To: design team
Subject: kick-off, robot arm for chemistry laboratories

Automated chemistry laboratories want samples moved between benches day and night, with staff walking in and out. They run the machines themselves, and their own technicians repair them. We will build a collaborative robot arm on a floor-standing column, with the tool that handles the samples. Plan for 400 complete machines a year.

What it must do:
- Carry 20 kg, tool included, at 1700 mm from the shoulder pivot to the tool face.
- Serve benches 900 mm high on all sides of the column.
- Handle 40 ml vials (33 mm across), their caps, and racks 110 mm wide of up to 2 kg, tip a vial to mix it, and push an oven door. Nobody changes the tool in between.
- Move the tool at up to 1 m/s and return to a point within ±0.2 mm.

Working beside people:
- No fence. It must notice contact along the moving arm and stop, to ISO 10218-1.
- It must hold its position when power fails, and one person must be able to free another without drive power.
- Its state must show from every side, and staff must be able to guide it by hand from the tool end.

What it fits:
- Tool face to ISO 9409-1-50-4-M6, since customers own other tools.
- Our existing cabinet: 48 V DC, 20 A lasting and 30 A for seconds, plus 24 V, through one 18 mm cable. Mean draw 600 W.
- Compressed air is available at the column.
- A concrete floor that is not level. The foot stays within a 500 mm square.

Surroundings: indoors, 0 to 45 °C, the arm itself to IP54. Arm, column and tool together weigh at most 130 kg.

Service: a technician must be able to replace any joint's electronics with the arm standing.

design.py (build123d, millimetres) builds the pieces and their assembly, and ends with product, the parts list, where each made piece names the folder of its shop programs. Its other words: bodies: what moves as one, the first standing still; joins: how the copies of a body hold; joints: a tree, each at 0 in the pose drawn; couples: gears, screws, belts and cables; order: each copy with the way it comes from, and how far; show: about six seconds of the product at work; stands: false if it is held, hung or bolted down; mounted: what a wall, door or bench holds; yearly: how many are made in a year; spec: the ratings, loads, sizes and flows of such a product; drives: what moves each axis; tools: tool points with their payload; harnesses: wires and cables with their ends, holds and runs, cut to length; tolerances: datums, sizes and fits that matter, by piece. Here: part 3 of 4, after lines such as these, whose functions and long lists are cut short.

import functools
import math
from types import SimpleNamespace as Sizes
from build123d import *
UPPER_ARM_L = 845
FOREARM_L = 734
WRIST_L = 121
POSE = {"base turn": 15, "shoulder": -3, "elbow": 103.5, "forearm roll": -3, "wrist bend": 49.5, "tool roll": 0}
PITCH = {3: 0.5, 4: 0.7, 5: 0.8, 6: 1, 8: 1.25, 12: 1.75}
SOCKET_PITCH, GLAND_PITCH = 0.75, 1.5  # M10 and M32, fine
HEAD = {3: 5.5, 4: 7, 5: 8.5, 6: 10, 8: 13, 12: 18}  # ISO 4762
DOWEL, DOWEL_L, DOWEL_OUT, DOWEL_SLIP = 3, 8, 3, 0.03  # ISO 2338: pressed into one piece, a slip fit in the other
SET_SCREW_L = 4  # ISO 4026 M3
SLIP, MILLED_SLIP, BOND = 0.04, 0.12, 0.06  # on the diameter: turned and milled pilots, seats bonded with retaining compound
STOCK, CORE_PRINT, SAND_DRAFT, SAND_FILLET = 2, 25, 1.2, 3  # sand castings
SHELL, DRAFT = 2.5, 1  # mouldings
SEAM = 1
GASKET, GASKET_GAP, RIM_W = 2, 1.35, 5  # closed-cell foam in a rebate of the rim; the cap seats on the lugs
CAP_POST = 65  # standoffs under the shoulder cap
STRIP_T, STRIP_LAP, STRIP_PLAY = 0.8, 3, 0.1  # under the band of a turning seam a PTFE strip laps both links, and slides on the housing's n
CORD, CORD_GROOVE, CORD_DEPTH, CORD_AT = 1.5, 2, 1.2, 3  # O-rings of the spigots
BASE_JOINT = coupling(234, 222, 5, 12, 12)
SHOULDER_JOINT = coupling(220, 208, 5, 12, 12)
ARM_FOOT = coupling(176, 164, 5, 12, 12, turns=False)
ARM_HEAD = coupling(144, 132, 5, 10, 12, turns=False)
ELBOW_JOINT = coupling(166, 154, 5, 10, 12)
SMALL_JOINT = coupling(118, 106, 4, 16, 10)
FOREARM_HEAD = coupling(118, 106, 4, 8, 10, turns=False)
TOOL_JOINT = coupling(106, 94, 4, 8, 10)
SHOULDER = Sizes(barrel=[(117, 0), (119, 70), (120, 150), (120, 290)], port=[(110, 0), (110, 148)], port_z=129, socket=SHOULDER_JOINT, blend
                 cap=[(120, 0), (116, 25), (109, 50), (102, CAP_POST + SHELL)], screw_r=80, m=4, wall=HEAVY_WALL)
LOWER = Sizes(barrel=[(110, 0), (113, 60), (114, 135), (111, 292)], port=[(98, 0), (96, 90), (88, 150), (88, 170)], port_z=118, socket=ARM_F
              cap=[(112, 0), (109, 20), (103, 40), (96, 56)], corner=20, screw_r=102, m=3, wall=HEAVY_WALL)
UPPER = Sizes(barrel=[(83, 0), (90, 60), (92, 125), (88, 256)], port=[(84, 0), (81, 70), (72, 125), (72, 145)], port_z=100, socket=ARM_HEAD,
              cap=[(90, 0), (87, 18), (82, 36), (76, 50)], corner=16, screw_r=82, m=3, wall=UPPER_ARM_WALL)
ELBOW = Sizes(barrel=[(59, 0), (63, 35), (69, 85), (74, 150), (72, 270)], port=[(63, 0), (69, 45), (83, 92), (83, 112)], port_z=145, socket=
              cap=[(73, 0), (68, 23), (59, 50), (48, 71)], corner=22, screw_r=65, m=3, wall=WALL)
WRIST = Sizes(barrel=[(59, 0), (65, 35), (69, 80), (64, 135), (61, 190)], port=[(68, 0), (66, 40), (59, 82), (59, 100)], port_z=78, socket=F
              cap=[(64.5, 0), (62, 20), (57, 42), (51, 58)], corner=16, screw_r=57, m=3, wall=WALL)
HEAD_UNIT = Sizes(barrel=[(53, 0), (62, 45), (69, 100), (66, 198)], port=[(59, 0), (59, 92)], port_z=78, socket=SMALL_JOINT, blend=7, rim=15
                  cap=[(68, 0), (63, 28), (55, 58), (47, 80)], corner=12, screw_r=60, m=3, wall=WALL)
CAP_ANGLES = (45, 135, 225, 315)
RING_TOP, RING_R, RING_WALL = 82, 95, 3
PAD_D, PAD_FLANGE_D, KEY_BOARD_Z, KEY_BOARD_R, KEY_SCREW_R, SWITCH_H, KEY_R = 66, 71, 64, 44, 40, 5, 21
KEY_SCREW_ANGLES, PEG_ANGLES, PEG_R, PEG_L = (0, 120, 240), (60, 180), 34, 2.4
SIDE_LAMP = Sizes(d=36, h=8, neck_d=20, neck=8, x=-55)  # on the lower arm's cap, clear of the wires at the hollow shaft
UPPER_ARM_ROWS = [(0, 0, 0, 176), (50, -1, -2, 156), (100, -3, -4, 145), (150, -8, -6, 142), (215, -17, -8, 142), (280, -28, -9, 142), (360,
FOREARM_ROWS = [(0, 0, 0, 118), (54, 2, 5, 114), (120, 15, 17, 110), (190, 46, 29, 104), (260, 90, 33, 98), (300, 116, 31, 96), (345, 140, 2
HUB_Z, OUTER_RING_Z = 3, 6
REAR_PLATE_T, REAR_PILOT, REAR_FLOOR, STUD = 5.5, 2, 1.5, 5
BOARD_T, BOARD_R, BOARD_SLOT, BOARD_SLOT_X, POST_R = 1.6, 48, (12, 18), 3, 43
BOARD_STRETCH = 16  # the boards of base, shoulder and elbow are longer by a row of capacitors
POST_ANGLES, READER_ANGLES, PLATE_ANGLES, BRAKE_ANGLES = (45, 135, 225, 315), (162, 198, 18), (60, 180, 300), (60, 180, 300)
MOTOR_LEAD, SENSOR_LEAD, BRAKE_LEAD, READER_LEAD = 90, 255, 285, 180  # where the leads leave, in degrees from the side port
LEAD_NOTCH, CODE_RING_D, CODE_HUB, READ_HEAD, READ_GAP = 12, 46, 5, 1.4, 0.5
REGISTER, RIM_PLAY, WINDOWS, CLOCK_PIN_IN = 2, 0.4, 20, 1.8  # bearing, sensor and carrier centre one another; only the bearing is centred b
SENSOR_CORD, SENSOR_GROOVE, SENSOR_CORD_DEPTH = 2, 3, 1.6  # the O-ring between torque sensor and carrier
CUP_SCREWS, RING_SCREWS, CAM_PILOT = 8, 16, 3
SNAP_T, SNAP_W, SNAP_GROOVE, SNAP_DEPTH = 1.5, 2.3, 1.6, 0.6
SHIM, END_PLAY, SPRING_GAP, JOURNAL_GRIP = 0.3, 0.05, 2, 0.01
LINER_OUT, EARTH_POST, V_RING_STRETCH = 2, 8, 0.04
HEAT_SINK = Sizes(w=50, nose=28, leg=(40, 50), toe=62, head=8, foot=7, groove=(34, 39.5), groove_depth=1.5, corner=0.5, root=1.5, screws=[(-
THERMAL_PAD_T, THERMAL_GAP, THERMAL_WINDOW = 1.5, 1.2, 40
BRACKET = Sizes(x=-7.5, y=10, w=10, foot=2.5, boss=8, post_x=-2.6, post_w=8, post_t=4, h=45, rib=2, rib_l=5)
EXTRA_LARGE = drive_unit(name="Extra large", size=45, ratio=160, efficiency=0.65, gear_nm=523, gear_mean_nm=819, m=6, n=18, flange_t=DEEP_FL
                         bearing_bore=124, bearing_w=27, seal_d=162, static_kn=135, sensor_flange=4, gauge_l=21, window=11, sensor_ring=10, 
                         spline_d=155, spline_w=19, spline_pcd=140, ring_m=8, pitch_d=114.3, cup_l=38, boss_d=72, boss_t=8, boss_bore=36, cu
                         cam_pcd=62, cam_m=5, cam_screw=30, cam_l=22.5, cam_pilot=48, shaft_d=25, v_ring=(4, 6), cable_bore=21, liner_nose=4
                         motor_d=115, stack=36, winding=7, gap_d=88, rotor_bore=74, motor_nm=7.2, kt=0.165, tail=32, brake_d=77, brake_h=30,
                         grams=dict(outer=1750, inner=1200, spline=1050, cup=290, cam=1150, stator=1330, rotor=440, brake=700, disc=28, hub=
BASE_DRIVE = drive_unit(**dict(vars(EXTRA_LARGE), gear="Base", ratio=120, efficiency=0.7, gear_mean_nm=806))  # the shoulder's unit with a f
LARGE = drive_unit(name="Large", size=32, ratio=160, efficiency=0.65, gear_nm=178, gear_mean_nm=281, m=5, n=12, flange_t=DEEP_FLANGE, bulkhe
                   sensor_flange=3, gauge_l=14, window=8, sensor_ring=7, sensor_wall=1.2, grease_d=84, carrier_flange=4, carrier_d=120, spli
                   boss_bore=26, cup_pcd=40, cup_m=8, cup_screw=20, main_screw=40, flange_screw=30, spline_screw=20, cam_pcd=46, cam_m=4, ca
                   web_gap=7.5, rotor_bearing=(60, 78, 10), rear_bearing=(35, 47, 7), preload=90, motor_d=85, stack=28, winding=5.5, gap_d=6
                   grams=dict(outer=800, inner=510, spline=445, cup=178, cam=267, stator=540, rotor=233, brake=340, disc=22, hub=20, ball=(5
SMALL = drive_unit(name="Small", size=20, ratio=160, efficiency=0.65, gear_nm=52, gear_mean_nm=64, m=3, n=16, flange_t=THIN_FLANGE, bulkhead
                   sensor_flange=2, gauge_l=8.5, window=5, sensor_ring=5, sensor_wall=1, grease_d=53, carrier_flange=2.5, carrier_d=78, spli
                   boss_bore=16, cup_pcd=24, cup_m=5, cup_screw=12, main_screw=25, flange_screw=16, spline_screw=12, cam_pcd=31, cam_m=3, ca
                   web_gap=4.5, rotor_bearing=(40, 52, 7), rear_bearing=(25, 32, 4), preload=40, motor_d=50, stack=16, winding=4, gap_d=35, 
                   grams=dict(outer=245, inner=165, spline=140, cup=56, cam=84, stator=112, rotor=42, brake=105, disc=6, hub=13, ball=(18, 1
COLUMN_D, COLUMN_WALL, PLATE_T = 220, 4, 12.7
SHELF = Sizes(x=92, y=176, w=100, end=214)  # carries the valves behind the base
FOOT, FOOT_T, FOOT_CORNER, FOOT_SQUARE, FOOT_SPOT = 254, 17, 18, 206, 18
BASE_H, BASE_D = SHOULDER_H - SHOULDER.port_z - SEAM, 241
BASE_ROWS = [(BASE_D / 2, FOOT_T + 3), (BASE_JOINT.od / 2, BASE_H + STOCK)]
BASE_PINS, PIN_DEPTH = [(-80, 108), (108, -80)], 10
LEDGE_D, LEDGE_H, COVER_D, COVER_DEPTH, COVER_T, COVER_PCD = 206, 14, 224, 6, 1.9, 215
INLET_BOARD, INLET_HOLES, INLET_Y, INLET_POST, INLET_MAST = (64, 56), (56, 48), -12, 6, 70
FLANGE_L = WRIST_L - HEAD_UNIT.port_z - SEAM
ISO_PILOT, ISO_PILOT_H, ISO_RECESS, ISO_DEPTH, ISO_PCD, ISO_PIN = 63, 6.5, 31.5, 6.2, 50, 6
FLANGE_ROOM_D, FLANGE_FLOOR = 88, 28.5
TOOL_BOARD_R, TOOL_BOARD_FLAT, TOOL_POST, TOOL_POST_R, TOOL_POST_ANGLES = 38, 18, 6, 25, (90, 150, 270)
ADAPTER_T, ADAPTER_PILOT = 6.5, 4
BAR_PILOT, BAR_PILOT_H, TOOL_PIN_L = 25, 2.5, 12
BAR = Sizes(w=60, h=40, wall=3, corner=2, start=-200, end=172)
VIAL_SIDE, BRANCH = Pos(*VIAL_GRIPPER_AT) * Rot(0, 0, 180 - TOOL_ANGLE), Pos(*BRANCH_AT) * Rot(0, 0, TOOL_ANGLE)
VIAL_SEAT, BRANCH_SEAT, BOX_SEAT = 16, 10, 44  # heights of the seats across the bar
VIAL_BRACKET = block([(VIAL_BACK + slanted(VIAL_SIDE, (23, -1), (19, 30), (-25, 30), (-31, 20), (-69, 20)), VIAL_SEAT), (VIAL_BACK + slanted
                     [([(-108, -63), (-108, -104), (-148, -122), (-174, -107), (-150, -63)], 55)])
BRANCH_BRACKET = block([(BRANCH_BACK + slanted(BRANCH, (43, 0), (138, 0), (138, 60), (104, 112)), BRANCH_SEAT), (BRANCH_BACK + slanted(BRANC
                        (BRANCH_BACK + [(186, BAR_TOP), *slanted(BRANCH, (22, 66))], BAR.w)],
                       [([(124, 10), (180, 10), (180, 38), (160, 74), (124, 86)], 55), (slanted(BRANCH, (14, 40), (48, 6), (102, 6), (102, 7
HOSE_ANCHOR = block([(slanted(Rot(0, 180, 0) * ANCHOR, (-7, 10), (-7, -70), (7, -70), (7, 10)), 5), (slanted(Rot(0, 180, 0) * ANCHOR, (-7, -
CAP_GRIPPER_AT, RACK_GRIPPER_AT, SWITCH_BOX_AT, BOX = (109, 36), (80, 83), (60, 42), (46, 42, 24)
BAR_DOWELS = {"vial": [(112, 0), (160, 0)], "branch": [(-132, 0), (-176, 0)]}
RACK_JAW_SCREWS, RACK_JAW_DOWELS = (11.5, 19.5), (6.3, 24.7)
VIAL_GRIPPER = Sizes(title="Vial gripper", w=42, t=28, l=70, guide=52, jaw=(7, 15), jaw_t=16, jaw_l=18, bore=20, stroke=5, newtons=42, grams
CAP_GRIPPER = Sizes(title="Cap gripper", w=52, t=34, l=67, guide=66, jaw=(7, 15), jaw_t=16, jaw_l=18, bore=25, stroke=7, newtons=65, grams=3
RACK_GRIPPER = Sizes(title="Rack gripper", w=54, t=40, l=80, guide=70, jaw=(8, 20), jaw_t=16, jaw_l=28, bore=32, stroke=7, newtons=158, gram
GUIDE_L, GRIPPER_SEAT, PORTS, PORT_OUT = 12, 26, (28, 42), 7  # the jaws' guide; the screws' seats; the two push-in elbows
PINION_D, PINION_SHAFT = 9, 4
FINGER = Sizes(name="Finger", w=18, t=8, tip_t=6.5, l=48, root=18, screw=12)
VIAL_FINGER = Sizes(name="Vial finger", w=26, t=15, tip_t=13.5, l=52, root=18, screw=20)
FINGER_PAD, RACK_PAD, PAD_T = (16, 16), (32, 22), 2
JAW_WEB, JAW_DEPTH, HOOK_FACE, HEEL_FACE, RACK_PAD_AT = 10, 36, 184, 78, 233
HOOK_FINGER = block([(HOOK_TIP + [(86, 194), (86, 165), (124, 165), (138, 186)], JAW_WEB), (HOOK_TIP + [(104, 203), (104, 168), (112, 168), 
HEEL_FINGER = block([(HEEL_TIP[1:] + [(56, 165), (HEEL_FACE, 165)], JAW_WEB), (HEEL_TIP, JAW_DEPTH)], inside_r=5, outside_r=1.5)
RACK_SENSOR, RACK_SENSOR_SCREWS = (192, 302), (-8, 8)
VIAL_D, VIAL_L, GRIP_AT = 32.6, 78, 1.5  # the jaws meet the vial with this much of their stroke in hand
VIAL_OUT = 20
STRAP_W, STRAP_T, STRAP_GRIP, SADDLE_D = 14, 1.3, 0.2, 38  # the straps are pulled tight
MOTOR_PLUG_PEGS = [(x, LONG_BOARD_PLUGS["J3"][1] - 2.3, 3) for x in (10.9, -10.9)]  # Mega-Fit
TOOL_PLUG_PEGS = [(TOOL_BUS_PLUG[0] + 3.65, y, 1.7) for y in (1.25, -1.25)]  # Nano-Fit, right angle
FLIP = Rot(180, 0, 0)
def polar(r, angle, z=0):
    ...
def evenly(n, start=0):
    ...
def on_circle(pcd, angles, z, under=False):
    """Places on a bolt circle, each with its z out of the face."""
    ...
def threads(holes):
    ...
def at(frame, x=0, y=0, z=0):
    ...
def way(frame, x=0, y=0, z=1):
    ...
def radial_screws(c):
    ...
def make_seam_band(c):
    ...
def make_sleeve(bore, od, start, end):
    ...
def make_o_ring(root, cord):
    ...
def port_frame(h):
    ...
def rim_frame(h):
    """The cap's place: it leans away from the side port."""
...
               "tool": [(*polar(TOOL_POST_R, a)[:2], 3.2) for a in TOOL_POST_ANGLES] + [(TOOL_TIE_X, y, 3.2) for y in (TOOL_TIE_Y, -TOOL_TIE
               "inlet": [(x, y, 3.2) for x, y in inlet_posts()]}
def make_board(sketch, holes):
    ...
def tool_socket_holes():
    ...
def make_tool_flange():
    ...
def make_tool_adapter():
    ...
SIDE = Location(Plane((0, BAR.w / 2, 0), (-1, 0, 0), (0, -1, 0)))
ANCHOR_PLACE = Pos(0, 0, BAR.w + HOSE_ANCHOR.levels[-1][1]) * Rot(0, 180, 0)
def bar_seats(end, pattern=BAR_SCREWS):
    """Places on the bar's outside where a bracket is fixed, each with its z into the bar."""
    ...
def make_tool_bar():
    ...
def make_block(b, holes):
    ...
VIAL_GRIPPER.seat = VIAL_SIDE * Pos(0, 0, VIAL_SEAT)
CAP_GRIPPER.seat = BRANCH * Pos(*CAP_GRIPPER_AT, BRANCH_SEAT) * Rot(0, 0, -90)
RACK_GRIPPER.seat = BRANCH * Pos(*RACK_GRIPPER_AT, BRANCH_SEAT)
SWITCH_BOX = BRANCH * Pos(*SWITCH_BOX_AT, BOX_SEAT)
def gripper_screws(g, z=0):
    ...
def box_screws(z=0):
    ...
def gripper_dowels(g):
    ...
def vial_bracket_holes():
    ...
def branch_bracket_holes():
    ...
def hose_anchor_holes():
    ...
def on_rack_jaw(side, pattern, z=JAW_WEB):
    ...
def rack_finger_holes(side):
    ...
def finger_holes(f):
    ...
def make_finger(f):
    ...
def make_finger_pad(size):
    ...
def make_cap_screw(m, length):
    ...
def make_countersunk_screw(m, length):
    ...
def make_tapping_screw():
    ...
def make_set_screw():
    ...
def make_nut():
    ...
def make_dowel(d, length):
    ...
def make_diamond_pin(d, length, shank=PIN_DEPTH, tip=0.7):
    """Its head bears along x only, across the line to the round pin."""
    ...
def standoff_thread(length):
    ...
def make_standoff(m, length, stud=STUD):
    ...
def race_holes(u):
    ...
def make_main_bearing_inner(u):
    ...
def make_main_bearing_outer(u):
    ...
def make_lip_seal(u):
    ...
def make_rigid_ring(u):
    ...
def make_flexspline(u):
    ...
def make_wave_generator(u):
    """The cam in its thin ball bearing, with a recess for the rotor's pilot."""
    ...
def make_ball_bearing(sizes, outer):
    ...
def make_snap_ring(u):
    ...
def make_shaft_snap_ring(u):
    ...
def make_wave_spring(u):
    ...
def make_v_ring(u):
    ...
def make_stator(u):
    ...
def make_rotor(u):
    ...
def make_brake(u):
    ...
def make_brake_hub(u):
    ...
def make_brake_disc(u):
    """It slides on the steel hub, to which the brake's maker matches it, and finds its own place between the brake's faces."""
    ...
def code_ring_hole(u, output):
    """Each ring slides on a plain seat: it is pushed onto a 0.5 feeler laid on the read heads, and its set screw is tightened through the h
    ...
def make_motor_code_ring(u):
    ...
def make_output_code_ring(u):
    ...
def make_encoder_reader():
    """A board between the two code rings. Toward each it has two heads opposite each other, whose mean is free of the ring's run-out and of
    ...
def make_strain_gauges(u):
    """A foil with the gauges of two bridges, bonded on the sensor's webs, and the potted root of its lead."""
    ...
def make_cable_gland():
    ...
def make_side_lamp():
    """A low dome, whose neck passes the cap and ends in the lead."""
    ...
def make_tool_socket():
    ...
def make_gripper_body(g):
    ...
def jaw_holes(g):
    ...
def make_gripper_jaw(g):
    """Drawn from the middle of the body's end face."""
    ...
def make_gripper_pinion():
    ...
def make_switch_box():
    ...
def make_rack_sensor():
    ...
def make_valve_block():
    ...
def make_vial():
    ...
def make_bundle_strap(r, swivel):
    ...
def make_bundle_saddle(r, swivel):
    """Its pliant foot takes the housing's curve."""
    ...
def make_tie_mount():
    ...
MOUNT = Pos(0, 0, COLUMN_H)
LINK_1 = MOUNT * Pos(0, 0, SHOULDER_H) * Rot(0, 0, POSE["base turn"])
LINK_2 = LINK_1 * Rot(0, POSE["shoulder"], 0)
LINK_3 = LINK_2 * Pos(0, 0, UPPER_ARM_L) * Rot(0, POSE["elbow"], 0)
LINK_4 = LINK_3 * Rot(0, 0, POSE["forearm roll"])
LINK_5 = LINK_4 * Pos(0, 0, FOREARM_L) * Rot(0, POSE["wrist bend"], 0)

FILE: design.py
TOOL = LINK_5 * Pos(0, 0, WRIST_L) * Rot(0, 0, POSE["tool roll"])
UPPER_TUBE = LINK_2 * Pos(0, SHOULDER.port[-1][1] + SEAM + LOWER.port_z, LOWER.port[-1][1])
FOREARM_TUBE = LINK_4 * Pos(0, 0, ELBOW.port_z + SEAM)
FLANGE = TOOL * Location(Plane((0, 0, -FLANGE_L), (0, 1, 0), (0, 0, -1)))


def axis_of(name, title, housing, unit, link, origin, port, cap, body, output, socket, on, sign, limit, speed, peak):
    """One joint: its housing on `body`, and the spigot that it turns in `output`. sign: the joint's axis along or against the housing's z."""
    return Sizes(name=name, title=title, h=housing, u=unit, frame=link * Location(Plane(origin, port, cap)), body=body, output=output, c=socket, on=on, sign=sign, limit=limit, speed=speed, peak=peak)


J1 = axis_of("base turn", "Shoulder", SHOULDER, BASE_DRIVE, LINK_1, (0, 0, -SHOULDER.port_z), (0, 1, 0), (0, 0, 1), "shoulder link", "base", BASE_JOINT, "base", 1, 360, 100, 700)
J2 = axis_of("shoulder", "Lower arm", LOWER, EXTRA_LARGE, LINK_2, (0, SHOULDER.port[-1][1] + SEAM, 0), (0, 0, 1), (0, 1, 0), "upper arm", "shoulder link", SHOULDER_JOINT, "shoulder link", 1, 360, 80, 950)
J3 = axis_of("elbow", "Upper arm", UPPER, LARGE, LINK_2, (0, ELBOW.port[-1][1] + SEAM, UPPER_ARM_L), (0, 0, -1), (0, 1, 0), "upper arm", "elbow link", ELBOW_JOINT, "upper arm", 1, 165, 100, 450)
J4 = axis_of("forearm roll", "Elbow", ELBOW, SMALL, LINK_3, (0, 0, ELBOW.port_z), (0, 1, 0), (0, 0, -1), "elbow link", "forearm", SMALL_JOINT, "elbow link", -1, 360, 180, 90)
J5 = axis_of("wrist bend", "Wrist", WRIST, SMALL, LINK_4, (0, HEAD_UNIT.port[-1][1] + SEAM, FOREARM_L), (0, 0, -1), (0, 1, 0), "forearm", "wrist head", SMALL_JOINT, "forearm", 1, 360, 180, 90)
J6 = axis_of("tool roll", "Head", HEAD_UNIT, SMALL, LINK_5, (0, 0, HEAD_UNIT.port_z), (0, 1, 0), (0, 0, -1), "wrist head", "flange", TOOL_JOINT, "wrist head", -1, 360, 180, 90)
AXES = (J1, J2, J3, J4, J5, J6)
J1.mouth, J2.mouth, J3.mouth = MOUNT * Pos(0, 0, BASE_H), J1.frame * port_frame(SHOULDER), J4.frame * port_frame(ELBOW)
J4.mouth, J5.mouth, J6.mouth = FOREARM_TUBE * tube_ends(FOREARM_ROWS)[0][0], J6.frame * port_frame(HEAD_UNIT), FLANGE

# ================================================================ parts list
NAVY, NAVY_PLASTIC, SILVER, PALE, CLEAR_ANODISED = "#252d42 paint", "#252d42 plastic", "#b9b9b5 paint", "#c9c8c0 paint", "aluminium"
A356, AL6061, AL6063, AL7075, C45 = "aluminium A356", "aluminium 6061-T6", "aluminium 6063-T6", "aluminium 7075-T6", "steel C45"
pieces, makers, places, bodies, joins, joints, couples, drives, harnesses = {}, {}, {}, {"base": []}, [], [], [], [], []


def made(name, material, finish, maker, *sizes, folder=None):
    pieces[name] = {"folder": folder or name.lower().replace(" ", "_"), "material": material, "finish": finish}
    makers[name] = functools.partial(maker, *sizes)
    return name


def bought(name, sold_as, maker, *sizes, **facts):
    pieces[name] = {"bought": sold_as, **facts}
    makers[name] = functools.partial(maker, *sizes)
    return name


def place(name, where, body):
    places.setdefault(name, []).append(where)
    bodies.setdefault(body, []).append(f"{name}-{len(places[name])}")
    return bodies[body][-1]


def copies(name):
    piece = makers[name]()
    return [where * piece for where in places[name]]


def cap_screw(m, length):
    return bought(f"Cap screw M{m}x{length}, nylon patch", f"ISO4762 M{m}x{length}", make_cap_screw, m, length)


def seal_screw(m, length):
    return bought(f"Seal screw M{m}x{length}, nylon patch", f"ISO4762 M{m}x{length}", make_cap_screw, m, length)  # with an O-ring under its head


def joint_screw(m, length):
    return bought(f"Joint screw M{m}x{length} 12.9, thread lock", f"ISO4762 M{m}x{length}", make_cap_screw, m, length)


def tapping_screw():
    return bought("Tapping screw", "TAPPING 2.9x9.5", make_tapping_screw)


def standoff(m, length, stud=STUD):
    ends = [{"male": True, "d": m, "pitch": PITCH[m], "from": [0, 0, 0], "to": [0, 0, -stud]}, {"male": False, "d": m, "pitch": PITCH[m], "from": [0, 0, length], "to": [0, 0, length - standoff_thread(length)]}]
    return bought(f"Standoff M{m}x{length}", f"male-female hexagon standoff M{m} x {length} + {stud}, {HEAD[m]} across flats, brass", make_standoff, m, length, stud,
                  material="brass", finish="nickel", grams=round(0.007 * HEAD[m] ** 2 * length, 1), threads=ends)


def press_dowels(into, seats, body):
    """Presses dowels into a copy, each from the way of its seat's z, and gives their step. The second of each pair is a diamond pin, turned across their line and set with retaining compound."""
    dowel = bought("Dowel", f"ISO2338 {DOWEL}x{DOWEL_L}", make_dowel, DOWEL, DOWEL_L)
    pins = [place(dowel, seat, body) for seat in seats[::2]]
    joins.extend([pin, into, "press"] for pin in pins)
    for first, seat in zip(seats[::2], seats[1::2]):
        diamond = bought("Diamond dowel", f"diamond locating pin {DOWEL} h6 x {DOWEL_L}, hardened", make_diamond_pin, DOWEL, DOWEL_L, DOWEL_L - DOWEL_OUT, 0.58, material="tool steel", finish="ground steel", grams=0.4)
        x, y, _ = at(seat.inverse() * first)
        pins.append(place(diamond, seat * Rot(0, 0, 90 + math.degrees(math.atan2(y, x))), body))
        joins.append([pins[-1], into, "glue"])
    return put(pins, seats[0], travel=20)


def put(what, frame, z=1, travel=60, x=0, y=0):
    """A step of assembly: `what` comes from that way of the frame."""
    return {"put": [what] if isinstance(what, str) else what, "from": way(frame, x, y, z), "travel": travel}


def group(name, first, *steps):
    return {"group": name, "steps": [{"put": [first] if isinstance(first, str) else first}, *steps]}


def screw_on(name, frame, seats, body, travel=50):
    """Places like screws on parallel seats, and gives their step."""
    return put([place(name, frame * seat, body) for seat in seats], frame * seats[0], travel=travel)


def o_ring_on(root, cord):
    size = f"{math.floor(0.99 * root)}x{cord}"  # stretched 1 to 2% into its groove
    return bought(f"O-ring {size}", f"ORING {size}", make_o_ring, root, cord)


def o_ring(c, mouth, body):
    return put(place(o_ring_on(c.bore - 2 * CORD_DEPTH, CORD), mouth * Pos(0, 0, -CORD_AT), body), mouth, -1, 25)


def close_joint(c, mouth, body, socket, band_name, colour, folder=None):
    """The radial screws of a spigot joint and the rubber band that is stretched over them. On a turning seam the band presses a sealing strip onto both links."""
    screw = bought(f"Link screw M{c.m}x{c.length}, thread lock", f"ISO10642 M{c.m}x{c.length}", make_countersunk_screw, c.m, c.length)
    band = place(made(band_name, "silicone", f"{colour} rubber", make_seam_band, c, folder=folder), mouth * Pos(0, 0, 0.1 - c.band), body)
    joins.append([band, socket, "press"])  # a closed ring: parked on the link beforehand, then stretched into place, where its tension holds it
    steps = [screw_on(screw, mouth, [seat], body, 30) for seat in radial_screws(c)]
    if c.turns:  # the strip is cut from the reel; its ends lap in a scarf that is left undrawn
        width = 2 * STRIP_LAP + SEAM
        strip = place(bought(f"Seam seal {c.od}", f"PTFE slide strip {STRIP_T} x {width}, {round(math.pi * c.seat)} long", make_sleeve, c.land, c.seat, 0, width,
                             material="PTFE", finish="dark grey plastic", grams=round(0.038 * c.seat), flexible=True), mouth * Pos(0, 0, -STRIP_LAP), body)
        joins.append([strip, band, "press"])  # it lies between a step of the socket and one of the nose
        steps.append({"put": [strip], "in_place": "wound"})
    return steps + [{"put": [band], "in_place": "opened"}]


def ball_bearing(name, sizes, where, outer_body, inner_body, grams):
    sold_as = "thin section bearing {} x {} x {}, radial, sealed".format(*sizes)
    return [place(bought(f"{name} {ring} ring", sold_as, make_ball_bearing, sizes, ring == "outer", material="bearing steel", finish="ground steel", grams=g), where, body)
            for ring, body, g in zip(("outer", "inner"), (outer_body, inner_body), grams)]


def board_stretch(u):
    return 0 if u is SMALL else BOARD_STRETCH

def build_joint(j):
    """Places a joint's housing and drive unit, and gives the steps that build them on the bench."""
    u, size, grams, still, out, rotor = j.u, j.u.name, j.u.grams, j.body, j.output, f"{j.name} rotor"
    F, O = j.frame, j.mouth * Pos(0, 0, SEAM)
    v = SMALL if u is SMALL else LARGE  # the two larger sizes have like shaft tails, and share what sits on them
    M = F * Pos(0, 0, u.z_code - v.z_code)
    steel = dict(material="bearing steel", finish="ground steel")
    main = f"sealed crossed roller bearing {u.bearing_bore} x {u.bearing_d} x {u.bearing_w}, bolted, static {u.static_kn} kN"
    gear = f"strain wave reducer, high-torque cup component set {u.size}, {u.ratio} to 1, {u.gear_nm} N m, hollow cam"
    motor = f"frameless torque motor {u.motor_d} x {u.stack}, bore {u.rotor_bore}, {u.motor_nm} N m, 48 V, kt {u.kt}, with a 10k thermistor in the winding"
    brake_kind = f"spring-applied brake {u.brake_nm} N m, 24 V, slim, square hub of bore {u.tail} with two flats, {u.brake_d} x {u.brake_h}"

    j.housing = place(made(f"{j.title} housing", A356, NAVY, make_housing, j.h, u), F, still)

    # The faces that the main screws clamp are put together with flange sealant, and the gap between carrier and housing is filled with thermal paste
    # Sizes 20, 32 and 45 are packed with 16, 60 and 170 g of strain wave grease SK-1A. Its room is shut by the main bearing's lip seal, the grease sleeve,
    # the sensor's O-ring, the sealed rotor bearing and the V-ring. The sleeve is bedded in soft sealant, so that it carries no torque past the gauges
    # output side: main bearing, hub, hollow shaft, cup, and the rigid ring on its torque sensor
    outer = place(bought(f"{size} crossed roller bearing outer ring", main, make_main_bearing_outer, u, grams=grams["outer"], **steel), F, still)
    inner = place(bought(f"{size} crossed roller bearing inner ring", main, make_main_bearing_inner, u, grams=grams["inner"], threads=threads(race_holes(u)), **steel), O, out)
    seal = place(bought(f"{size} lip seal", f"rotary shaft seal {u.race_d} x {u.seal_d} x 4, nbr", make_lip_seal, u, material="rubber", finish="black rubber", grams=u.seal_d // 15), F, still)
    hub = place(made(f"{size} output hub", AL7075, CLEAR_ANODISED, make_output_hub, u), O, out)
    shaft = place(made(f"{size} output shaft", AL7075, CLEAR_ANODISED, make_output_shaft, u), O, out)
    cup = place(bought(f"{u.gear} flexspline", gear, make_flexspline, u, material="alloy steel", finish="bright steel", grams=grams["cup"]), O, out)
    sensor = place(made(f"{size} torque sensor", "alloy steel 42CrMo4", "blackened steel", make_torque_sensor, u), F, still)
    j.gauges = place(bought(f"{size} strain gauge bridge", f"foil strain gauges, two full bridges of 1 kohm, for a {sensor_tube(u)[1]:g} mm tube, with screened lead", make_strain_gauges, u, material="polyimide", finish="#c9862b plastic", grams=2), F, still)
    ring = place(bought(f"{u.gear} circular spline", gear, make_rigid_ring, u, material="cast iron", finish="grey steel", grams=grams["spline"]), F, still)
    j.flange_name = f"{'Base' if j is J1 else 'Tool' if j is J6 else size} output flange"
    flange = place(made(j.flange_name, AL6061, CLEAR_ANODISED, make_output_flange, u, j.c), O, out)
    sleeve = place(made(f"{size} grease sleeve", AL6061, CLEAR_ANODISED, make_sleeve, *grease_sleeve(u)), F, still)
    cord = place(o_ring_on(u.carrier_bore - 2 * SENSOR_CORD_DEPTH, SENSOR_CORD), F * Pos(0, 0, u.z_cord), still)
    v_ring = place(bought(f"{v.name} V-ring seal", f"V-ring shaft seal for a {u.shaft_d} shaft, nbr", make_v_ring, v, material="rubber", finish="black rubber", grams=1), O * Pos(0, 0, u.z_cam_face - v.z_cam_face), out)
    liner = place(made(f"{size} cable liner", "PET", "white plastic", make_sleeve, *cable_liner(u)), O, out)
    joins.extend([[seal, outer, "press"], [shaft, hub, "glue"], [j.gauges, sensor, "glue"], [sleeve, sensor, "glue"], [v_ring, shaft, "press"], [liner, shaft, "glue"]])
    gearing = group(f"{j.name} gear", [outer, inner], put(seal, F, -1),
                    group(f"{j.name} hub", hub, put(shaft, F, -1, 220)), put(f"@{j.name} hub", F, -1, 220), put(cup, F, 1, 200),
                    screw_on(joint_screw(u.cup_m, u.cup_screw), O, on_circle(u.cup_pcd, evenly(CUP_SCREWS), u.z_cup + u.boss_t), out, 200), put(v_ring, F, 1, 170),
                    group(f"{j.name} sensor", sensor, put(j.gauges, F * Rot(0, 0, SENSOR_LEAD), 0, 100, x=1), put(sleeve, F), put(cord, F, 1, 25), put(ring, F),
                          screw_on(joint_screw(u.ring_m, u.spline_screw), F, on_circle(u.spline_pcd, ring_angles(), u.z_cam), still)), put(f"@{j.name} sensor", F, 1, 200))

    # motor side: the rotor runs in two bearings, one in the carrier and one in the rear plate, and carries the cam on its nose
    springy = dict(material="spring steel", finish="blackened steel")
    bore, od, _ = u.rotor_bearing
    carrier = place(made(f"{size} stator carrier", AL6061, CLEAR_ANODISED, make_stator_carrier, u), F, still)
    j.stator = place(bought(f"{size} motor stator", motor, make_stator, u, material="laminated steel and potted copper", finish="copper", grams=grams["stator"]), F, still)
    magnets = place(bought(f"{size} motor rotor", motor, make_rotor, u, material="steel ring with neodymium magnets", finish="nickel", grams=grams["rotor"]), F, rotor)
    spindle = place(made(f"{size} rotor shaft", C45, "blackened steel", make_rotor_shaft, u), F, rotor)  # it grows with heat as its bearings' rings do
    cam = place(bought(f"{u.gear} wave generator", gear, make_wave_generator, u, material="bearing steel", finish="bright steel", grams=grams["cam"]), F, rotor)
    front = ball_bearing(f"{size} rotor bearing", u.rotor_bearing, F * Pos(0, 0, u.z_bearing), still, rotor, grams["ball"])
    rear = ball_bearing(f"{v.name} rear bearing", u.rear_bearing, F * Pos(0, 0, u.z_rear_bearing), still, rotor, grams["rear_ball"])
    stop = place(bought(f"{size} shaft circlip", f"shaft circlip, snap ring SW {bore} x {SNAP_T}", make_shaft_snap_ring, u, grams=4, flexible=True, **springy), F * Pos(0, 0, u.z_bearing - SNAP_T), rotor)
    shim = place(bought(f"{size} bearing shim", f"shim ring {od - 6} x {od - 0.2} x {SHIM}, steel, chosen from a set of 0.2 to 0.6 in steps of 0.05", make_sleeve, od - 6, od - 0.2, 0, SHIM, material="steel", finish="bright steel", grams=1),
                 F * Pos(0, 0, u.z_bearing - SHIM), still)
    clip = place(bought(f"{size} circlip", f"bore circlip, snap ring SB {od} x {SNAP_T}", make_snap_ring, u, grams=5, flexible=True, **springy), F * Pos(0, 0, u.z_clip), still)
    spring = place(bought(f"{v.name} wave spring", f"bearing preload wave washer for a {u.rear_bearing[1]} bore, {u.preload} N at {SPRING_GAP} mm", make_wave_spring, v, grams=2, **springy), F * Pos(0, 0, u.z_spring), still)
    # The front bearing is the fixed one and takes the cam's thrust both ways: its shim is the thickest that lets the circlip in, which leaves 0.05 of end play at most.
    # The rear one slides in the rear plate, where the wave spring presses on its outer ring and so preloads both.
    joins.extend([[j.stator, carrier, "glue"], [magnets, spindle, "glue"], [front[1], spindle, "press"], [rear[1], spindle, "press"]])
    motor_side = group(f"{j.name} motor", carrier, press_dowels(carrier, [F * p for p in clock_pin(u, u.z_carrier - CLOCK_PIN_IN + DOWEL_L)], still), put(j.stator, F, 1, 80),
                       group(f"{j.name} spindle", spindle, put(front, F, -1), put(stop, F, -1), put(magnets, F, 1, 100), put(rear, F)), put(f"@{j.name} spindle", F, -1, 170),
                       put(shim, F, -1, 70), put(clip, F, -1, 70), put(cam, F, -1), screw_on(joint_screw(u.cam_m, u.cam_screw), F, on_circle(u.cam_pcd, evenly(4), u.z_cam_face, True), rotor))

    # rear end, fitted from the cap's side: brake, both encoders and the drive board
    j.plate = plate = place(made(f"{size} rear plate", AL6061, CLEAR_ANODISED, make_rear_plate, u), F, still)
    j.brake = place(bought(f"{size} brake", brake_kind, make_brake, u, material="steel", finish="blackened steel", grams=grams["brake"]), F, still)
    disc = place(bought(f"{size} brake disc", brake_kind, make_brake_disc, u, material="steel", finish="grey steel", grams=grams["disc"]), F, rotor)
    brake_hub = place(bought(f"{size} brake hub", brake_kind, make_brake_hub, u, material="steel", finish="blackened steel", grams=grams["hub"]), F, rotor)
    joins.append([brake_hub, spindle, "glue"])  # retaining compound fills the play at the flats
    code = dict(material="stainless steel with a magnet track", finish="dark grey steel", grams=20)
    motor_code = place(bought(f"{v.name} motor encoder ring", f"magnetic encoder ring {CODE_RING_D} on a hub, bore {u.motor_ring_seat}, 17 bit", make_motor_code_ring, v, threads=threads(code_ring_hole(v, False)), **code), M, rotor)
    output_code = place(bought(f"{v.name} output encoder ring", f"magnetic encoder ring {CODE_RING_D} on a hub, bore {u.shaft_d}, absolute 20 bit", make_output_code_ring, v, threads=threads(code_ring_hole(v, True)), **code), M, out)
    set_screw = bought(f"Set screw M3x{SET_SCREW_L}, thread lock", f"ISO4026 M3x{SET_SCREW_L}", make_set_screw)
    lock_motor_code, lock_output_code = (screw_on(set_screw, M, [code_ring_hole(v, body == out)[0].place], body, 15) for body in (rotor, out))
    j.reader = place(bought("Encoder reader", "two-channel magnetic encoder reader, two opposed heads a channel, 3.3 V, SPI, with lead", make_encoder_reader, material="FR4", finish="green plastic", grams=10), F * Pos(0, 0, u.z_reader), still)
    board, pegs = ("Wrist drive board", []) if u is SMALL else ("Drive board", MOTOR_PLUG_PEGS)
    j.board = place(made(board, "FR4", "green", make_board, drive_board_sketch(board_stretch(u)), BOARD_HOLES["drive"] + pegs), F * Pos(0, 0, u.z_board), still)
    j.bracket = place(made("Cable bracket", "PA6", "black plastic", make_cable_bracket), F * Pos(0, 0, u.z_board + BOARD_T), still)

    centre, along = at(F), way(F, z=j.sign)
    joints.append({"name": j.name, "type": "hinge", "on": j.on, "moves": out if j.on == still else still, "at": centre, "axis": along, "range": [-j.limit - POSE[j.name], j.limit - POSE[j.name]]})
    joints.append({"name": rotor, "type": "hinge", "on": still, "moves": rotor, "at": at(F, z=u.z_bearing), "axis": along})
    couples.append({"follows": rotor, "drive": j.name, "ratio": -u.ratio if j.on == still else u.ratio, "between": [cam, cup if j.on == still else ring], "unit": True})
    # The peaks are the controller's limits. Stretched out with 20 kg, the tool included, the shoulder holds about 600 N m: its gear bears 819 on average, its motor lastingly gives 748 and its board 679.
    drives.append({"joint": j.name, "by": [j.stator, magnets], "rated": u.rated, "peak": j.peak, "speed": j.speed, "brake": True})
    posts = screw_on(standoff(3, round(u.z_board - u.z_brake)), F, on_circle(2 * POST_R, POST_ANGLES, u.z_brake), still, 180)
    j.posts = posts["put"]
    # Two of the board's four posts end in a short brass stud, one for the earth wire that comes and one for that which goes on. The rear plate's threads are left bare, and join them.
    earthed, plain = (POST_ANGLES[::2], POST_ANGLES[1::2]) if u is SMALL else (POST_ANGLES[1::2], POST_ANGLES[::2])
    studs = screw_on(standoff(3, EARTH_POST), F, on_circle(2 * POST_R, earthed, u.z_board + BOARD_T), still, 160)
    j.earths = dict(zip(earthed, studs["put"]))
    cooling = []
    if u.cooled:  # the sink's sole and the rear plate's rim lie on thermal paste; the pad is self-adhesive on the sink's side
        sink = place(made("Heat sink", AL6063, CLEAR_ANODISED, make_heat_sink), F * Pos(0, 0, u.z_brake), still)
        pad = place(made("Thermal pad", "silicone", "grey rubber", make_thermal_pad), F * Pos(0, 0, u.z_board - THERMAL_GAP), still)
        joins.append([pad, sink, "glue"])
        cooling = [put(sink, F, 1, 160), screw_on(cap_screw(3, 12), F, heat_sink_screws(u.z_brake + HEAT_SINK.foot), still, 160), put(pad, F, 1, 160)]
    return group(f"{j.name} unit", j.housing, motor_side, put(f"@{j.name} motor", F, -1, 200), gearing, put(f"@{j.name} gear", F, -1, 220),
                 screw_on(joint_screw(u.m, u.main_screw), F, on_circle(u.bearing_pcd, evenly(u.n), OUTER_RING_Z, True), still), put(flange, F, -1),
                 screw_on(joint_screw(u.m, u.flange_screw), O, [h.place for h in output_flange_holes(u)], out), o_ring(j.c, j.mouth, out), put(liner, F, -1, 220),
                 put(spring, F, 1, 180), put(plate, F, 1, 180), screw_on(cap_screw(3, 12), F, on_circle(u.plate_pcd, PLATE_ANGLES, u.z_brake), still, 180), put(brake_hub, F, 1, 180),
                 put([j.brake, disc], F, 1, 180), screw_on(joint_screw(3, u.brake_h + 5), F, on_circle(u.brake_d - 7, BRAKE_ANGLES, u.z_code), still, 180), put(motor_code, F, 1, 160),
                 screw_on(standoff(3, round(u.z_reader - u.z_brake)), F, on_circle(2 * POST_R, READER_ANGLES, u.z_brake), still, 180), put(j.reader, F, 1, 160),
                 screw_on(cap_screw(3, 6), F, on_circle(2 * POST_R, READER_ANGLES, u.z_reader + BOARD_T), still, 160), lock_motor_code, put(output_code, F, 1, 160), lock_output_code, posts, *cooling,
                 group(f"{j.name} board", j.board, put(j.bracket, F), screw_on(tapping_screw(), F, [Pos(BRACKET.x, y, u.z_board) * FLIP for y in (BRACKET.y, -BRACKET.y)], still)),
                 put(f"@{j.name} board", F, 1, 160), screw_on(cap_screw(3, 6), F, on_circle(2 * POST_R, plain, u.z_board + BOARD_T), still, 160), studs)


def close_cap(j):
    """Places the screws of a joint's earth wires, its gasket and its cap, with the light ring on the shoulder, the side lamp on the lower arm and the key pad on the head, and gives their steps."""
    h, R, body = j.h, j.frame * rim_frame(j.h), j.body
    gasket = place(made(f"{j.title} cap gasket", "foam", "black rubber", make_gasket, h.cap[0][0]), R * Pos(0, 0, -GASKET_GAP), body)
    cap = place(made(f"{j.title} cap", "PC-ABS", NAVY_PLASTIC, make_cap, h), R, body)
    steps = [screw_on(cap_screw(3, 6), j.frame, on_circle(2 * POST_R, j.earths, j.u.z_board + BOARD_T + EARTH_POST), body, 160), put(gasket, R)]
    joins.append([gasket, j.housing, "glue"])  # the foam is self-adhesive
    if h is SHOULDER:
        ledge = h.cap[-1][1]
        seal = place(made("Light ring gasket", "foam", "black rubber", make_gasket, h.cap[-1][0], RING_WALL), R * Pos(0, 0, ledge), body)
        ring, cover = place(made("Light ring", "PC", "#f2f0ff plastic", make_light_ring), R, body), place(made("Top cover", "PC-ABS", NAVY_PLASTIC, make_top_cover), R, body)
        joins.extend([[seal, cap, "glue"], [ring, cover, "glue"]])
        j.extra = place(made("Lamp board", "FR4", "white", make_board, lamp_board_sketch(), BOARD_HOLES["lamp"]), R * Pos(0, 0, ledge), body)
        return steps + [screw_on(standoff(h.m, CAP_POST, 8), R, on_circle(2 * h.screw_r, CAP_ANGLES, 0), body), put(cap, R, 1, 90), put(seal, R), put(j.extra, R),
                        group("lamp cover", cover, put(ring, R, -1)), put("@lamp cover", R),
                        screw_on(seal_screw(h.m, 12), R, on_circle(2 * h.screw_r, CAP_ANGLES, ledge + BOARD_T + SHELL), body)]
    if h is HEAD_UNIT:
        j.extra = place(made("Key board", "FR4", "green", make_board, key_board_sketch(), BOARD_HOLES["key"]), R * Pos(0, 0, KEY_BOARD_Z), body)
        pad = place(made("Key pad", "silicone", "#3a4250 rubber", make_key_pad), R * Pos(0, 0, KEY_BOARD_Z + BOARD_T), body)
        steps.append(group("key cap", cap, put(pad, R, -1, 90), put(j.extra, R, -1, 90), screw_on(tapping_screw(), R, on_circle(2 * KEY_SCREW_R, KEY_SCREW_ANGLES, KEY_BOARD_Z, True), body, 90)))
        cap = "@key cap"
    if h is LOWER:  # an upright upper arm hides the light ring from the side that this cap faces
        j.extra = place(bought("Side lamp", "three-colour LED panel light, 24 V, an input for each colour, IP67, 36 dome on a 20 neck, with lead", make_side_lamp, material="PC", finish="#f2f0ff plastic", grams=15),
                        R * Pos(SIDE_LAMP.x, 0, h.cap[-1][1]), body)
        joins.append([j.extra, cap, "glue"])  # with structural acrylic, which also seals it
        steps.append(group("lamp cap", cap, put(j.extra, R)))
        cap = "@lamp cap"
    return steps + [put(cap, R, 1, 90), screw_on(seal_screw(h.m, 10), R, on_circle(2 * h.screw_r, CAP_ANGLES, SHELL), body, 100)]


def build_stand():
    """The welded column, and on it the base with its cover, inlet board and cable gland."""
    floor = place(made("Floor plate", "mild steel S235", PALE, make_floor_plate), Location(), "base")
    tube = place(made("Column tube", "mild steel S235", PALE, make_column_tube), Pos(0, 0, PLATE_T), "base")
    top = place(made("Top plate", "mild steel S235", PALE, make_top_plate), MOUNT * Pos(0, 0, -PLATE_T), "base")
    kinds = (bought("Base pin", "ISO2338 5x16", make_dowel, 5, 16),
             bought("Diamond pin", "diamond locating pin 5 x 16, hardened", make_diamond_pin, 5 - BOND / 2, 16, material="tool steel", finish="ground steel", grams=2))
    pins = [place(kind, MOUNT * Pos(x, y, -PIN_DEPTH) * Rot(0, 0, 45), "base") for kind, (x, y) in zip(kinds, BASE_PINS)]
    joins.extend([[tube, floor, "weld"], [top, tube, "weld"], [pins[0], top, "press"], [pins[1], top, "glue"]])  # MAG fillet welds all round
    # The earth lugs and the cover's ledge are left bare, and the ledge is sealed with flange sealant; the standoffs and nuts here and in the joints get thread lock
    base = place(made("Base", A356, SILVER, make_base), MOUNT, "base")
    cover = place(made("Base cover", "aluminium 5052-H32", CLEAR_ANODISED, make_base_cover), MOUNT * Pos(0, 0, COVER_DEPTH - COVER_T), "base")
    board = place(made("Inlet board", "FR4", "green", make_board, inlet_board_sketch(), BOARD_HOLES["inlet"]), MOUNT * Pos(0, 0, COVER_DEPTH + INLET_POST), "base")
    gland = place(bought("Cable gland", "brass cable gland M32 x 1.5, cable 14 to 21 mm, IP68, with sealing flange", make_cable_gland, material="brass", finish="nickel", grams=95,
                         threads=[{"male": True, "d": 32, "pitch": GLAND_PITCH, "from": [0, 0, 0], "to": [0, 0, -8]}]), MOUNT * GLAND_PLACE, "base")
    posts = lambda z, under=False: [Pos(x, y, z) * (FLIP if under else Location()) for x, y in inlet_posts()]
    *fixings, mast = posts(COVER_DEPTH + INLET_POST + BOARD_T)  # the wires that twist in the base joint are tied to a tall standoff
    inlet = group("inlet", cover, screw_on(standoff(3, INLET_POST), MOUNT, posts(COVER_DEPTH), "base"), screw_on(bought("Nut M3", "ISO4032 M3", make_nut), MOUNT, posts(COVER_DEPTH - COVER_T, True), "base"),
                  put(board, MOUNT), screw_on(cap_screw(3, 6), MOUNT, fixings, "base"), screw_on(standoff(3, INLET_MAST), MOUNT, [mast], "base"))
    return [{"put": [floor]}, put(tube, MOUNT), put(top, MOUNT), put(pins, MOUNT),
            group("foot", base, put(gland, GLAND_PLACE), inlet, put("@inlet", MOUNT, -1), screw_on(cap_screw(3, 8), MOUNT, on_circle(COVER_PCD, evenly(4, 45), COVER_DEPTH - COVER_T, True), "base")),
            put("@foot", MOUNT), screw_on(joint_screw(8, 25), MOUNT, square(FOOT_SQUARE, FOOT_T - STOCK), "base"), screw_on(cap_screw(5, 8), MOUNT, earth_lugs(), "base", 180)]


def build_gripper(name, g, frame, opened=0):
    """An air gripper on its bracket: one jaw is driven, and the unit's rack and pinion move the other."""
    sold_as = f"pneumatic parallel gripper, rack and pinion, cylinder bore {g.bore}, stroke {2 * g.stroke}, with reed switch"
    body = place(bought(f"{g.title} body", sold_as, make_gripper_body, g, material="aluminium", finish=CLEAR_ANODISED, grams=g.grams), frame, "flange")
    face = frame * Pos(0, g.l, g.t / 2)
    sides = [(f"{name} jaw", face * Pos(opened, 0)), (f"{name} second jaw", face * Rot(0, 180, 0) * Pos(opened, 0))]
    jaws = [place(bought(f"{g.title} jaw", sold_as, make_gripper_jaw, g, material="stainless steel", finish="bright steel", grams=round(0.17 * g.jaw_l * (g.jaw[1] - g.jaw[0])), threads=threads(jaw_holes(g))), side, jaw) for jaw, side in sides]
    joints.extend({"name": jaw, "type": "slide", "on": "flange", "moves": jaw, "at": at(side, sum(g.jaw) / 2, -6), "axis": way(side, 1, 0, 0), "range": [-opened, g.stroke - opened],
                   **({"after": {"vial": VIAL_OUT}} if opened else {})} for jaw, side in sides)
    wheel, mm_a_degree = f"{name} pinion", math.radians(PINION_D / 2)
    pinion = place(bought(f"{g.title} pinion", sold_as, make_gripper_pinion, material="stainless steel", finish="bright steel", grams=3), face * Rot(-90, 0, 0), wheel)
    joints.append({"name": wheel, "type": "hinge", "on": "flange", "moves": wheel, "at": at(face, 0, -11), "axis": way(face, 0, 1, 0)})
    couples.extend([{"follows": wheel, "drive": sides[0][0], "ratio": 1 / mm_a_degree, "between": [pinion, jaws[0]], "unit": True},
                    {"follows": sides[1][0], "drive": wheel, "ratio": mm_a_degree, "between": [jaws[1], pinion], "unit": True}])
    drives.append({"joint": sides[0][0], "by": [body, jaws[0]], "rated": 2 * g.newtons, "peak": 2.4 * g.newtons, "speed": 50})
    steps = [put([body, pinion, *jaws], frame), screw_on(cap_screw(4, 35), frame, gripper_screws(g, GRIPPER_SEAT), "flange", 80)]
    if g is RACK_GRIPPER:
        level = RACK_FINGERS_AT
        for (jaw, _), side, title, b, x in zip(sides, (1, -1), ("Hook finger", "Heel finger"), (HOOK_FINGER, HEEL_FINGER), (HOOK_FACE, HEEL_FACE)):
            finger = place(made(title, AL6061, CLEAR_ANODISED, make_block, b, rack_finger_holes(side)), level, jaw)
            inward = level * Pos(x, RACK_PAD_AT, JAW_DEPTH / 2) * Rot(0, -90 * side, 0)
            pad = place(made("Rack pad", "rubber NBR", "dark grey rubber", make_finger_pad, RACK_PAD), inward, jaw)
            joins.append([pad, finger, "glue"])
            steps += [group(f"{jaw} finger", finger, put(pad, inward, 1, 20), press_dowels(finger, [level * p for p in on_rack_jaw(side, RACK_JAW_DOWELS, JAW_WEB + DOWEL_OUT - DOWEL_L)], jaw)),
                      put(f"@{jaw} finger", level, -1), screw_on(joint_screw(4, 25), level, [p * FLIP for p in on_rack_jaw(side, RACK_JAW_SCREWS, 0)], jaw)]
        sensor = place(bought("Rack sensor", "flat photoelectric proximity switch, side-looking, diffuse with background suppression, 2 to 30 mm, 24 V, with lead", make_rack_sensor, material="PBT", finish="dark grey plastic", grams=4), RACK_SENSOR_AT, sides[0][0])
        return steps + [put(sensor, level), screw_on(cap_screw(3, 12), RACK_SENSOR_AT, [Pos(x, 0, 6) for x in RACK_SENSOR_SCREWS], sides[0][0])]
    f = VIAL_FINGER if g is VIAL_GRIPPER else FINGER
    for jaw, side in sides:
        back = side * Location(Plane((g.jaw[1] + f.t, 1, 0), (0, 0, 1), (-1, 0, 0)))
        finger = place(made(f.name, AL6061, CLEAR_ANODISED, make_finger, f), back, jaw)
        pad = place(made("Finger pad", "rubber NBR", "dark grey rubber", make_finger_pad, FINGER_PAD), back * Pos(0, f.l - FINGER_PAD[1] / 2 - 1, f.tip_t), jaw)
        joins.append([pad, finger, "glue"])
        screw = (joint_screw if f is VIAL_FINGER else cap_screw)(3, f.screw)
        steps += [group(f"{jaw} finger", finger, put(pad, back)), put(f"@{jaw} finger", back, -1, 20), screw_on(screw, back, [h.place * Pos(0, 0, -f.t) * FLIP for h in finger_holes(f)], jaw, 25)]
    return steps


TOOL_SIDE = TOOL * SIDE
VIAL_AT, CAP_AT, RACK_AT, BOX_AT = (TOOL_SIDE * p for p in (VIAL_GRIPPER.seat, CAP_GRIPPER.seat, RACK_GRIPPER.seat, SWITCH_BOX))
RACK_FINGERS_AT = TOOL_SIDE * BRANCH * Pos(0, 0, BRANCH_SEAT + (RACK_GRIPPER.t - RACK_GRIPPER.jaw_t) / 2 - JAW_WEB)
RACK_SENSOR_AT = RACK_FINGERS_AT * Pos(*RACK_SENSOR, JAW_DEPTH) * Rot(0, 0, 90)
TIE_MOUNTS = [TOOL_SIDE * Pos(x, y, BAR.w) * Rot(0, 0, turn) for x, y, turn in ((115, -34, 0), (-55, -30, 0), (-140, -30, 0), (172, 30, 90), (146, 72, -30))]


def strap_on(link, tube, row, turn, swivel):
    return Sizes(kind="strap", on=f"{link} tube-1", body=link.lower(), r=row[3] / 2, frame=tube * row_frame(row) * Rot(0, 0, turn), swivel=swivel)


def saddle_on(drum, angle, z, swivel):
    """drum: the copy, its body, its frame and its rows of (radius, length)."""
    copy, body, axis, rows = drum
    low, r, high = (Spline(*rows).find_intersection_points(Axis((0, z + step, 0), (1, 0, 0)))[0].X for step in (-1, 0, 1))
    frame = axis * Rot(0, 0, angle - 90) * Pos(0, r, z) * Rot(-math.degrees(math.atan2(high - low, 2)), 0, 0) * Pos(0, -r)
    return Sizes(kind="saddle", on=copy, body=body, r=r, frame=frame, swivel=swivel)


def barrel_of(j):
    return f"{j.title} housing-1", j.body, j.frame, j.h.barrel


BUNDLE_HOLDS = {"base": saddle_on(("Base-1", "base", MOUNT, BASE_ROWS), 80, 95, 55),  # keeps the pull off the valves' fittings
                "foot": saddle_on(barrel_of(J1), 68, 22, -15), "neck": saddle_on(barrel_of(J1), -55, 220, 60),
                "front": strap_on("Upper arm", UPPER_TUBE, UPPER_ARM_ROWS[4], 155, -56), "rear": strap_on("Upper arm", UPPER_TUBE, UPPER_ARM_ROWS[3], 20, -55),
                "elbow": saddle_on(barrel_of(J3), 0, 206, 70),
                "forearm": strap_on("Forearm", FOREARM_TUBE, FOREARM_ROWS[6], -20, 5), "head": saddle_on(barrel_of(J6), 80, 125, 130)}

def build_tool():
    adapter = place(made("Tool adapter", AL6061, CLEAR_ANODISED, make_tool_adapter), TOOL, "flange")
    pins = [place(bought("Tool pin", f"ISO2338 {ISO_PIN}x{TOOL_PIN_L}", make_dowel, ISO_PIN, TOOL_PIN_L), TOOL * Pos(polar(ISO_PCD / 2, angle, z)), "flange") for angle, z in ((90, ADAPTER_T - TOOL_PIN_L - 0.2), (0, 0.2))]
    bar = place(made("Tool bar", AL6063, CLEAR_ANODISED, make_tool_bar), TOOL, "flange")
    brackets = {"vial": place(made("Vial bracket", AL6061, CLEAR_ANODISED, make_block, VIAL_BRACKET, vial_bracket_holes()), TOOL_SIDE, "flange"),
                "branch": place(made("Branch bracket", AL6061, CLEAR_ANODISED, make_block, BRANCH_BRACKET, branch_bracket_holes()), TOOL_SIDE, "flange")}
    anchor = place(made("Hose anchor", AL6061, CLEAR_ANODISED, make_block, HOSE_ANCHOR, hose_anchor_holes()), TOOL_SIDE * ANCHOR_PLACE, "flange")
    box = place(bought("Switch box", "sensor junction box, 4 inputs, 24 V, with entries for two trunk cables", make_switch_box, material="PBT", finish="light grey plastic", grams=55), BOX_AT, "flange")
    mounts = [place(bought("Cable tie mount", "adhesive cable tie mount 19 x 19", make_tie_mount, material="PA6", finish="white plastic", grams=1), p, "flange") for p in TIE_MOUNTS]
    joins.extend([[pin, adapter, "press"] for pin in pins] + [[mount, bar if k < 3 else brackets["branch"], "glue"] for k, mount in enumerate(mounts)])
    steps = [group("adapter", adapter, put(pins, TOOL, -1)), put("@adapter", TOOL), put(bar, TOOL), screw_on(cap_screw(6, 16), TOOL, on_circle(ISO_PCD, evenly(4, 45), ADAPTER_T + BAR.wall), "flange", 70)]
    sunk, under_head = Pos(0, 0, DOWEL_OUT - DOWEL_L), Pos(0, 0, BAR.wall)
    for (end, bracket), grippers in zip(brackets.items(), ([VIAL_GRIPPER], [CAP_GRIPPER, RACK_GRIPPER])):
        steps += [group(f"{end} bracket", bracket, press_dowels(bracket, [TOOL * p * sunk for p in bar_seats(end, BAR_DOWELS)], "flange"),
                        press_dowels(bracket, [TOOL_SIDE * g.seat * p * sunk for g in grippers for p in gripper_dowels(g)], "flange")),
                  put(f"@{end} bracket", TOOL * bar_seats(end)[0], -1, 20), screw_on(joint_screw(5, 12), TOOL, [p * under_head for p in bar_seats(end)], "flange", 55)]
    steps += [put(anchor, TOOL_SIDE), screw_on(cap_screw(4, 12), TOOL, [p * under_head for p in bar_seats("anchor")], "flange", 80),
              put(box, BOX_AT), screw_on(cap_screw(4, 35), BOX_AT, box_screws(BOX[2]), "flange"), put(mounts, TOOL_SIDE),
              *build_gripper("vial", VIAL_GRIPPER, VIAL_AT, GRIP_AT), *build_gripper("cap", CAP_GRIPPER, CAP_AT), *build_gripper("rack", RACK_GRIPPER, RACK_AT)]
    gripped = VIAL_AT * Pos(0, VIAL_GRIPPER.l + VIAL_FINGER.l - FINGER_PAD[1], VIAL_GRIPPER.t / 2) * Rot(-90, 0, 0)
    vial = place(bought("Vial", "sample vial 40 ml with cap", make_vial, material="glass", finish="#a8505c plastic", grams=60, prop=True), gripped, "vial")
    joints.append({"name": "vial", "type": "slide", "on": "vial jaw", "moves": "vial", "at": at(gripped), "axis": way(gripped), "range": [0, VIAL_OUT], "comes_out": True, "holds_by": ["Finger pad-1", vial]})
    valves = place(bought("Valve block", "solenoid valve manifold, 3 x 5/2, 24 V", make_valve_block, material="aluminium", finish="grey steel", grams=380), MOUNT * Pos(SHELF.x, SHELF.y), "base")
    steps += [put(vial, VIAL_AT, 0, y=1), put(valves, MOUNT, 0, y=1), screw_on(cap_screw(4, 16), MOUNT, valve_screws(8), "base")]
    for name, s in BUNDLE_HOLDS.items():
        if s.kind == "strap":
            kind = bought(f"{name.title()} strap", f"rubber strap with swivel tie bridge, for a {2 * s.r:g} mm arm", make_bundle_strap, s.r, s.swivel, material="rubber", finish="#222a3e rubber", grams=15)
            strap = place(kind, s.frame, s.body)
            joins.append([strap, s.on, "tie"])  # wound round the tube and pulled tight through a buckle that is left undrawn
            steps.append({"put": [strap], "in_place": "wound"})
        else:
            kind = bought(f"{name.title()} saddle", f"adhesive cable tie mount {SADDLE_D} round, with swivel bridge, for curved faces", make_bundle_saddle, s.r, s.swivel, material="PA6", finish="#222a3e plastic", grams=3)
            saddle = place(kind, s.frame, s.body)
            joins.append([saddle, s.on, "glue"])  # with structural acrylic
            steps.append(put(saddle, s.frame, 0, 20, y=1))
    return steps


def build_arm():
    """Builds upward from the base: each joint is finished on the bench, pushed into its socket and screwed from the side."""
    upper = place(made("Upper arm tube", A356, NAVY, make_link_tube, UPPER_ARM_ROWS), UPPER_TUBE, "upper arm")
    fore = place(made("Forearm tube", A356, NAVY, make_link_tube, FOREARM_ROWS), FOREARM_TUBE, "forearm")
    foot, head, wrist = (j.frame * port_frame(j.h) for j in (J2, J3, J5))
    navy, silver = "#252d42", "#b4b6ba"
    flange = place(made("Tool flange", AL6061, CLEAR_ANODISED, make_tool_flange), FLANGE, "flange")
    socket = bought("Tool socket", "circular connector M8 A, 8 pins, panel, front mount, 30 V, 1.5 A, with leads", make_tool_socket, material="brass", finish="nickel", grams=8,
                    threads=[{"male": True, "d": 10, "pitch": SOCKET_PITCH, "from": [0, 0, 0], "to": [0, 0, -8]}])
    board = place(made("Tool board", "FR4", "green", make_board, tool_board_sketch(), BOARD_HOLES["tool"] + TOOL_PLUG_PEGS), FLANGE * Pos(0, 0, TOOL_POST - FLANGE_FLOOR), "flange")
    *fixings, earthed = on_circle(2 * TOOL_POST_R, TOOL_POST_ANGLES, TOOL_POST + BOARD_T - FLANGE_FLOOR)
    stud = screw_on(standoff(3, EARTH_POST), FLANGE, [earthed], "flange")
    J6.flange_earth, = stud["put"]
    flange_unit = group("flange unit", flange, *[screw_on(socket, FLANGE, [h.place], "flange") for h in tool_socket_holes()],
                        screw_on(standoff(3, TOOL_POST), FLANGE, on_circle(2 * TOOL_POST_R, TOOL_POST_ANGLES, -FLANGE_FLOOR), "flange"), put(board, FLANGE),
                        screw_on(cap_screw(3, 6), FLANGE, fixings, "flange"), stud, screw_on(cap_screw(3, 6), FLANGE, [earthed * Pos(0, 0, EARTH_POST)], "flange"))
    return [build_joint(J1), put("@base turn unit", J1.mouth), *close_joint(J1.c, J1.mouth, J1.output, "Base-1", "Base band", navy),
            build_joint(J2), put("@shoulder unit", J2.mouth, travel=100), *close_joint(J2.c, J2.mouth, J2.output, J1.housing, "Shoulder band", silver),
            group("upper arm", upper, o_ring(ARM_FOOT, foot, "upper arm"), o_ring(ARM_HEAD, head, "upper arm")), put("@upper arm", foot), *close_joint(ARM_FOOT, foot, "upper arm", J2.housing, "Arm foot band", navy),
            build_joint(J3), put("@elbow unit", head, -1), *close_joint(ARM_HEAD, head, "upper arm", J3.housing, "Arm head band", navy),
            build_joint(J4), put("@forearm roll unit", J3.mouth, -1), *close_joint(J3.c, J3.mouth, J3.output, J4.housing, "Elbow band", silver),
            group("forearm", fore, o_ring(FOREARM_HEAD, wrist, "forearm")), put("@forearm", J4.mouth, -1), *close_joint(J4.c, J4.mouth, J4.output, fore, "Forearm band", navy, "small_band"),
            build_joint(J5), put("@wrist bend unit", wrist, -1), *close_joint(FOREARM_HEAD, wrist, "forearm", J5.housing, "Forearm head band", navy),
            build_joint(J6), put("@tool roll unit", J5.mouth, -1), *close_joint(J5.c, J5.mouth, J5.output, J6.housing, "Wrist band", silver, "small_band"),
            flange_unit, put("@flange unit", FLANGE, -1), *close_joint(J6.c, FLANGE, "flange", flange, "Flange band", silver),
            *[step for j in AXES for step in close_cap(j)]]
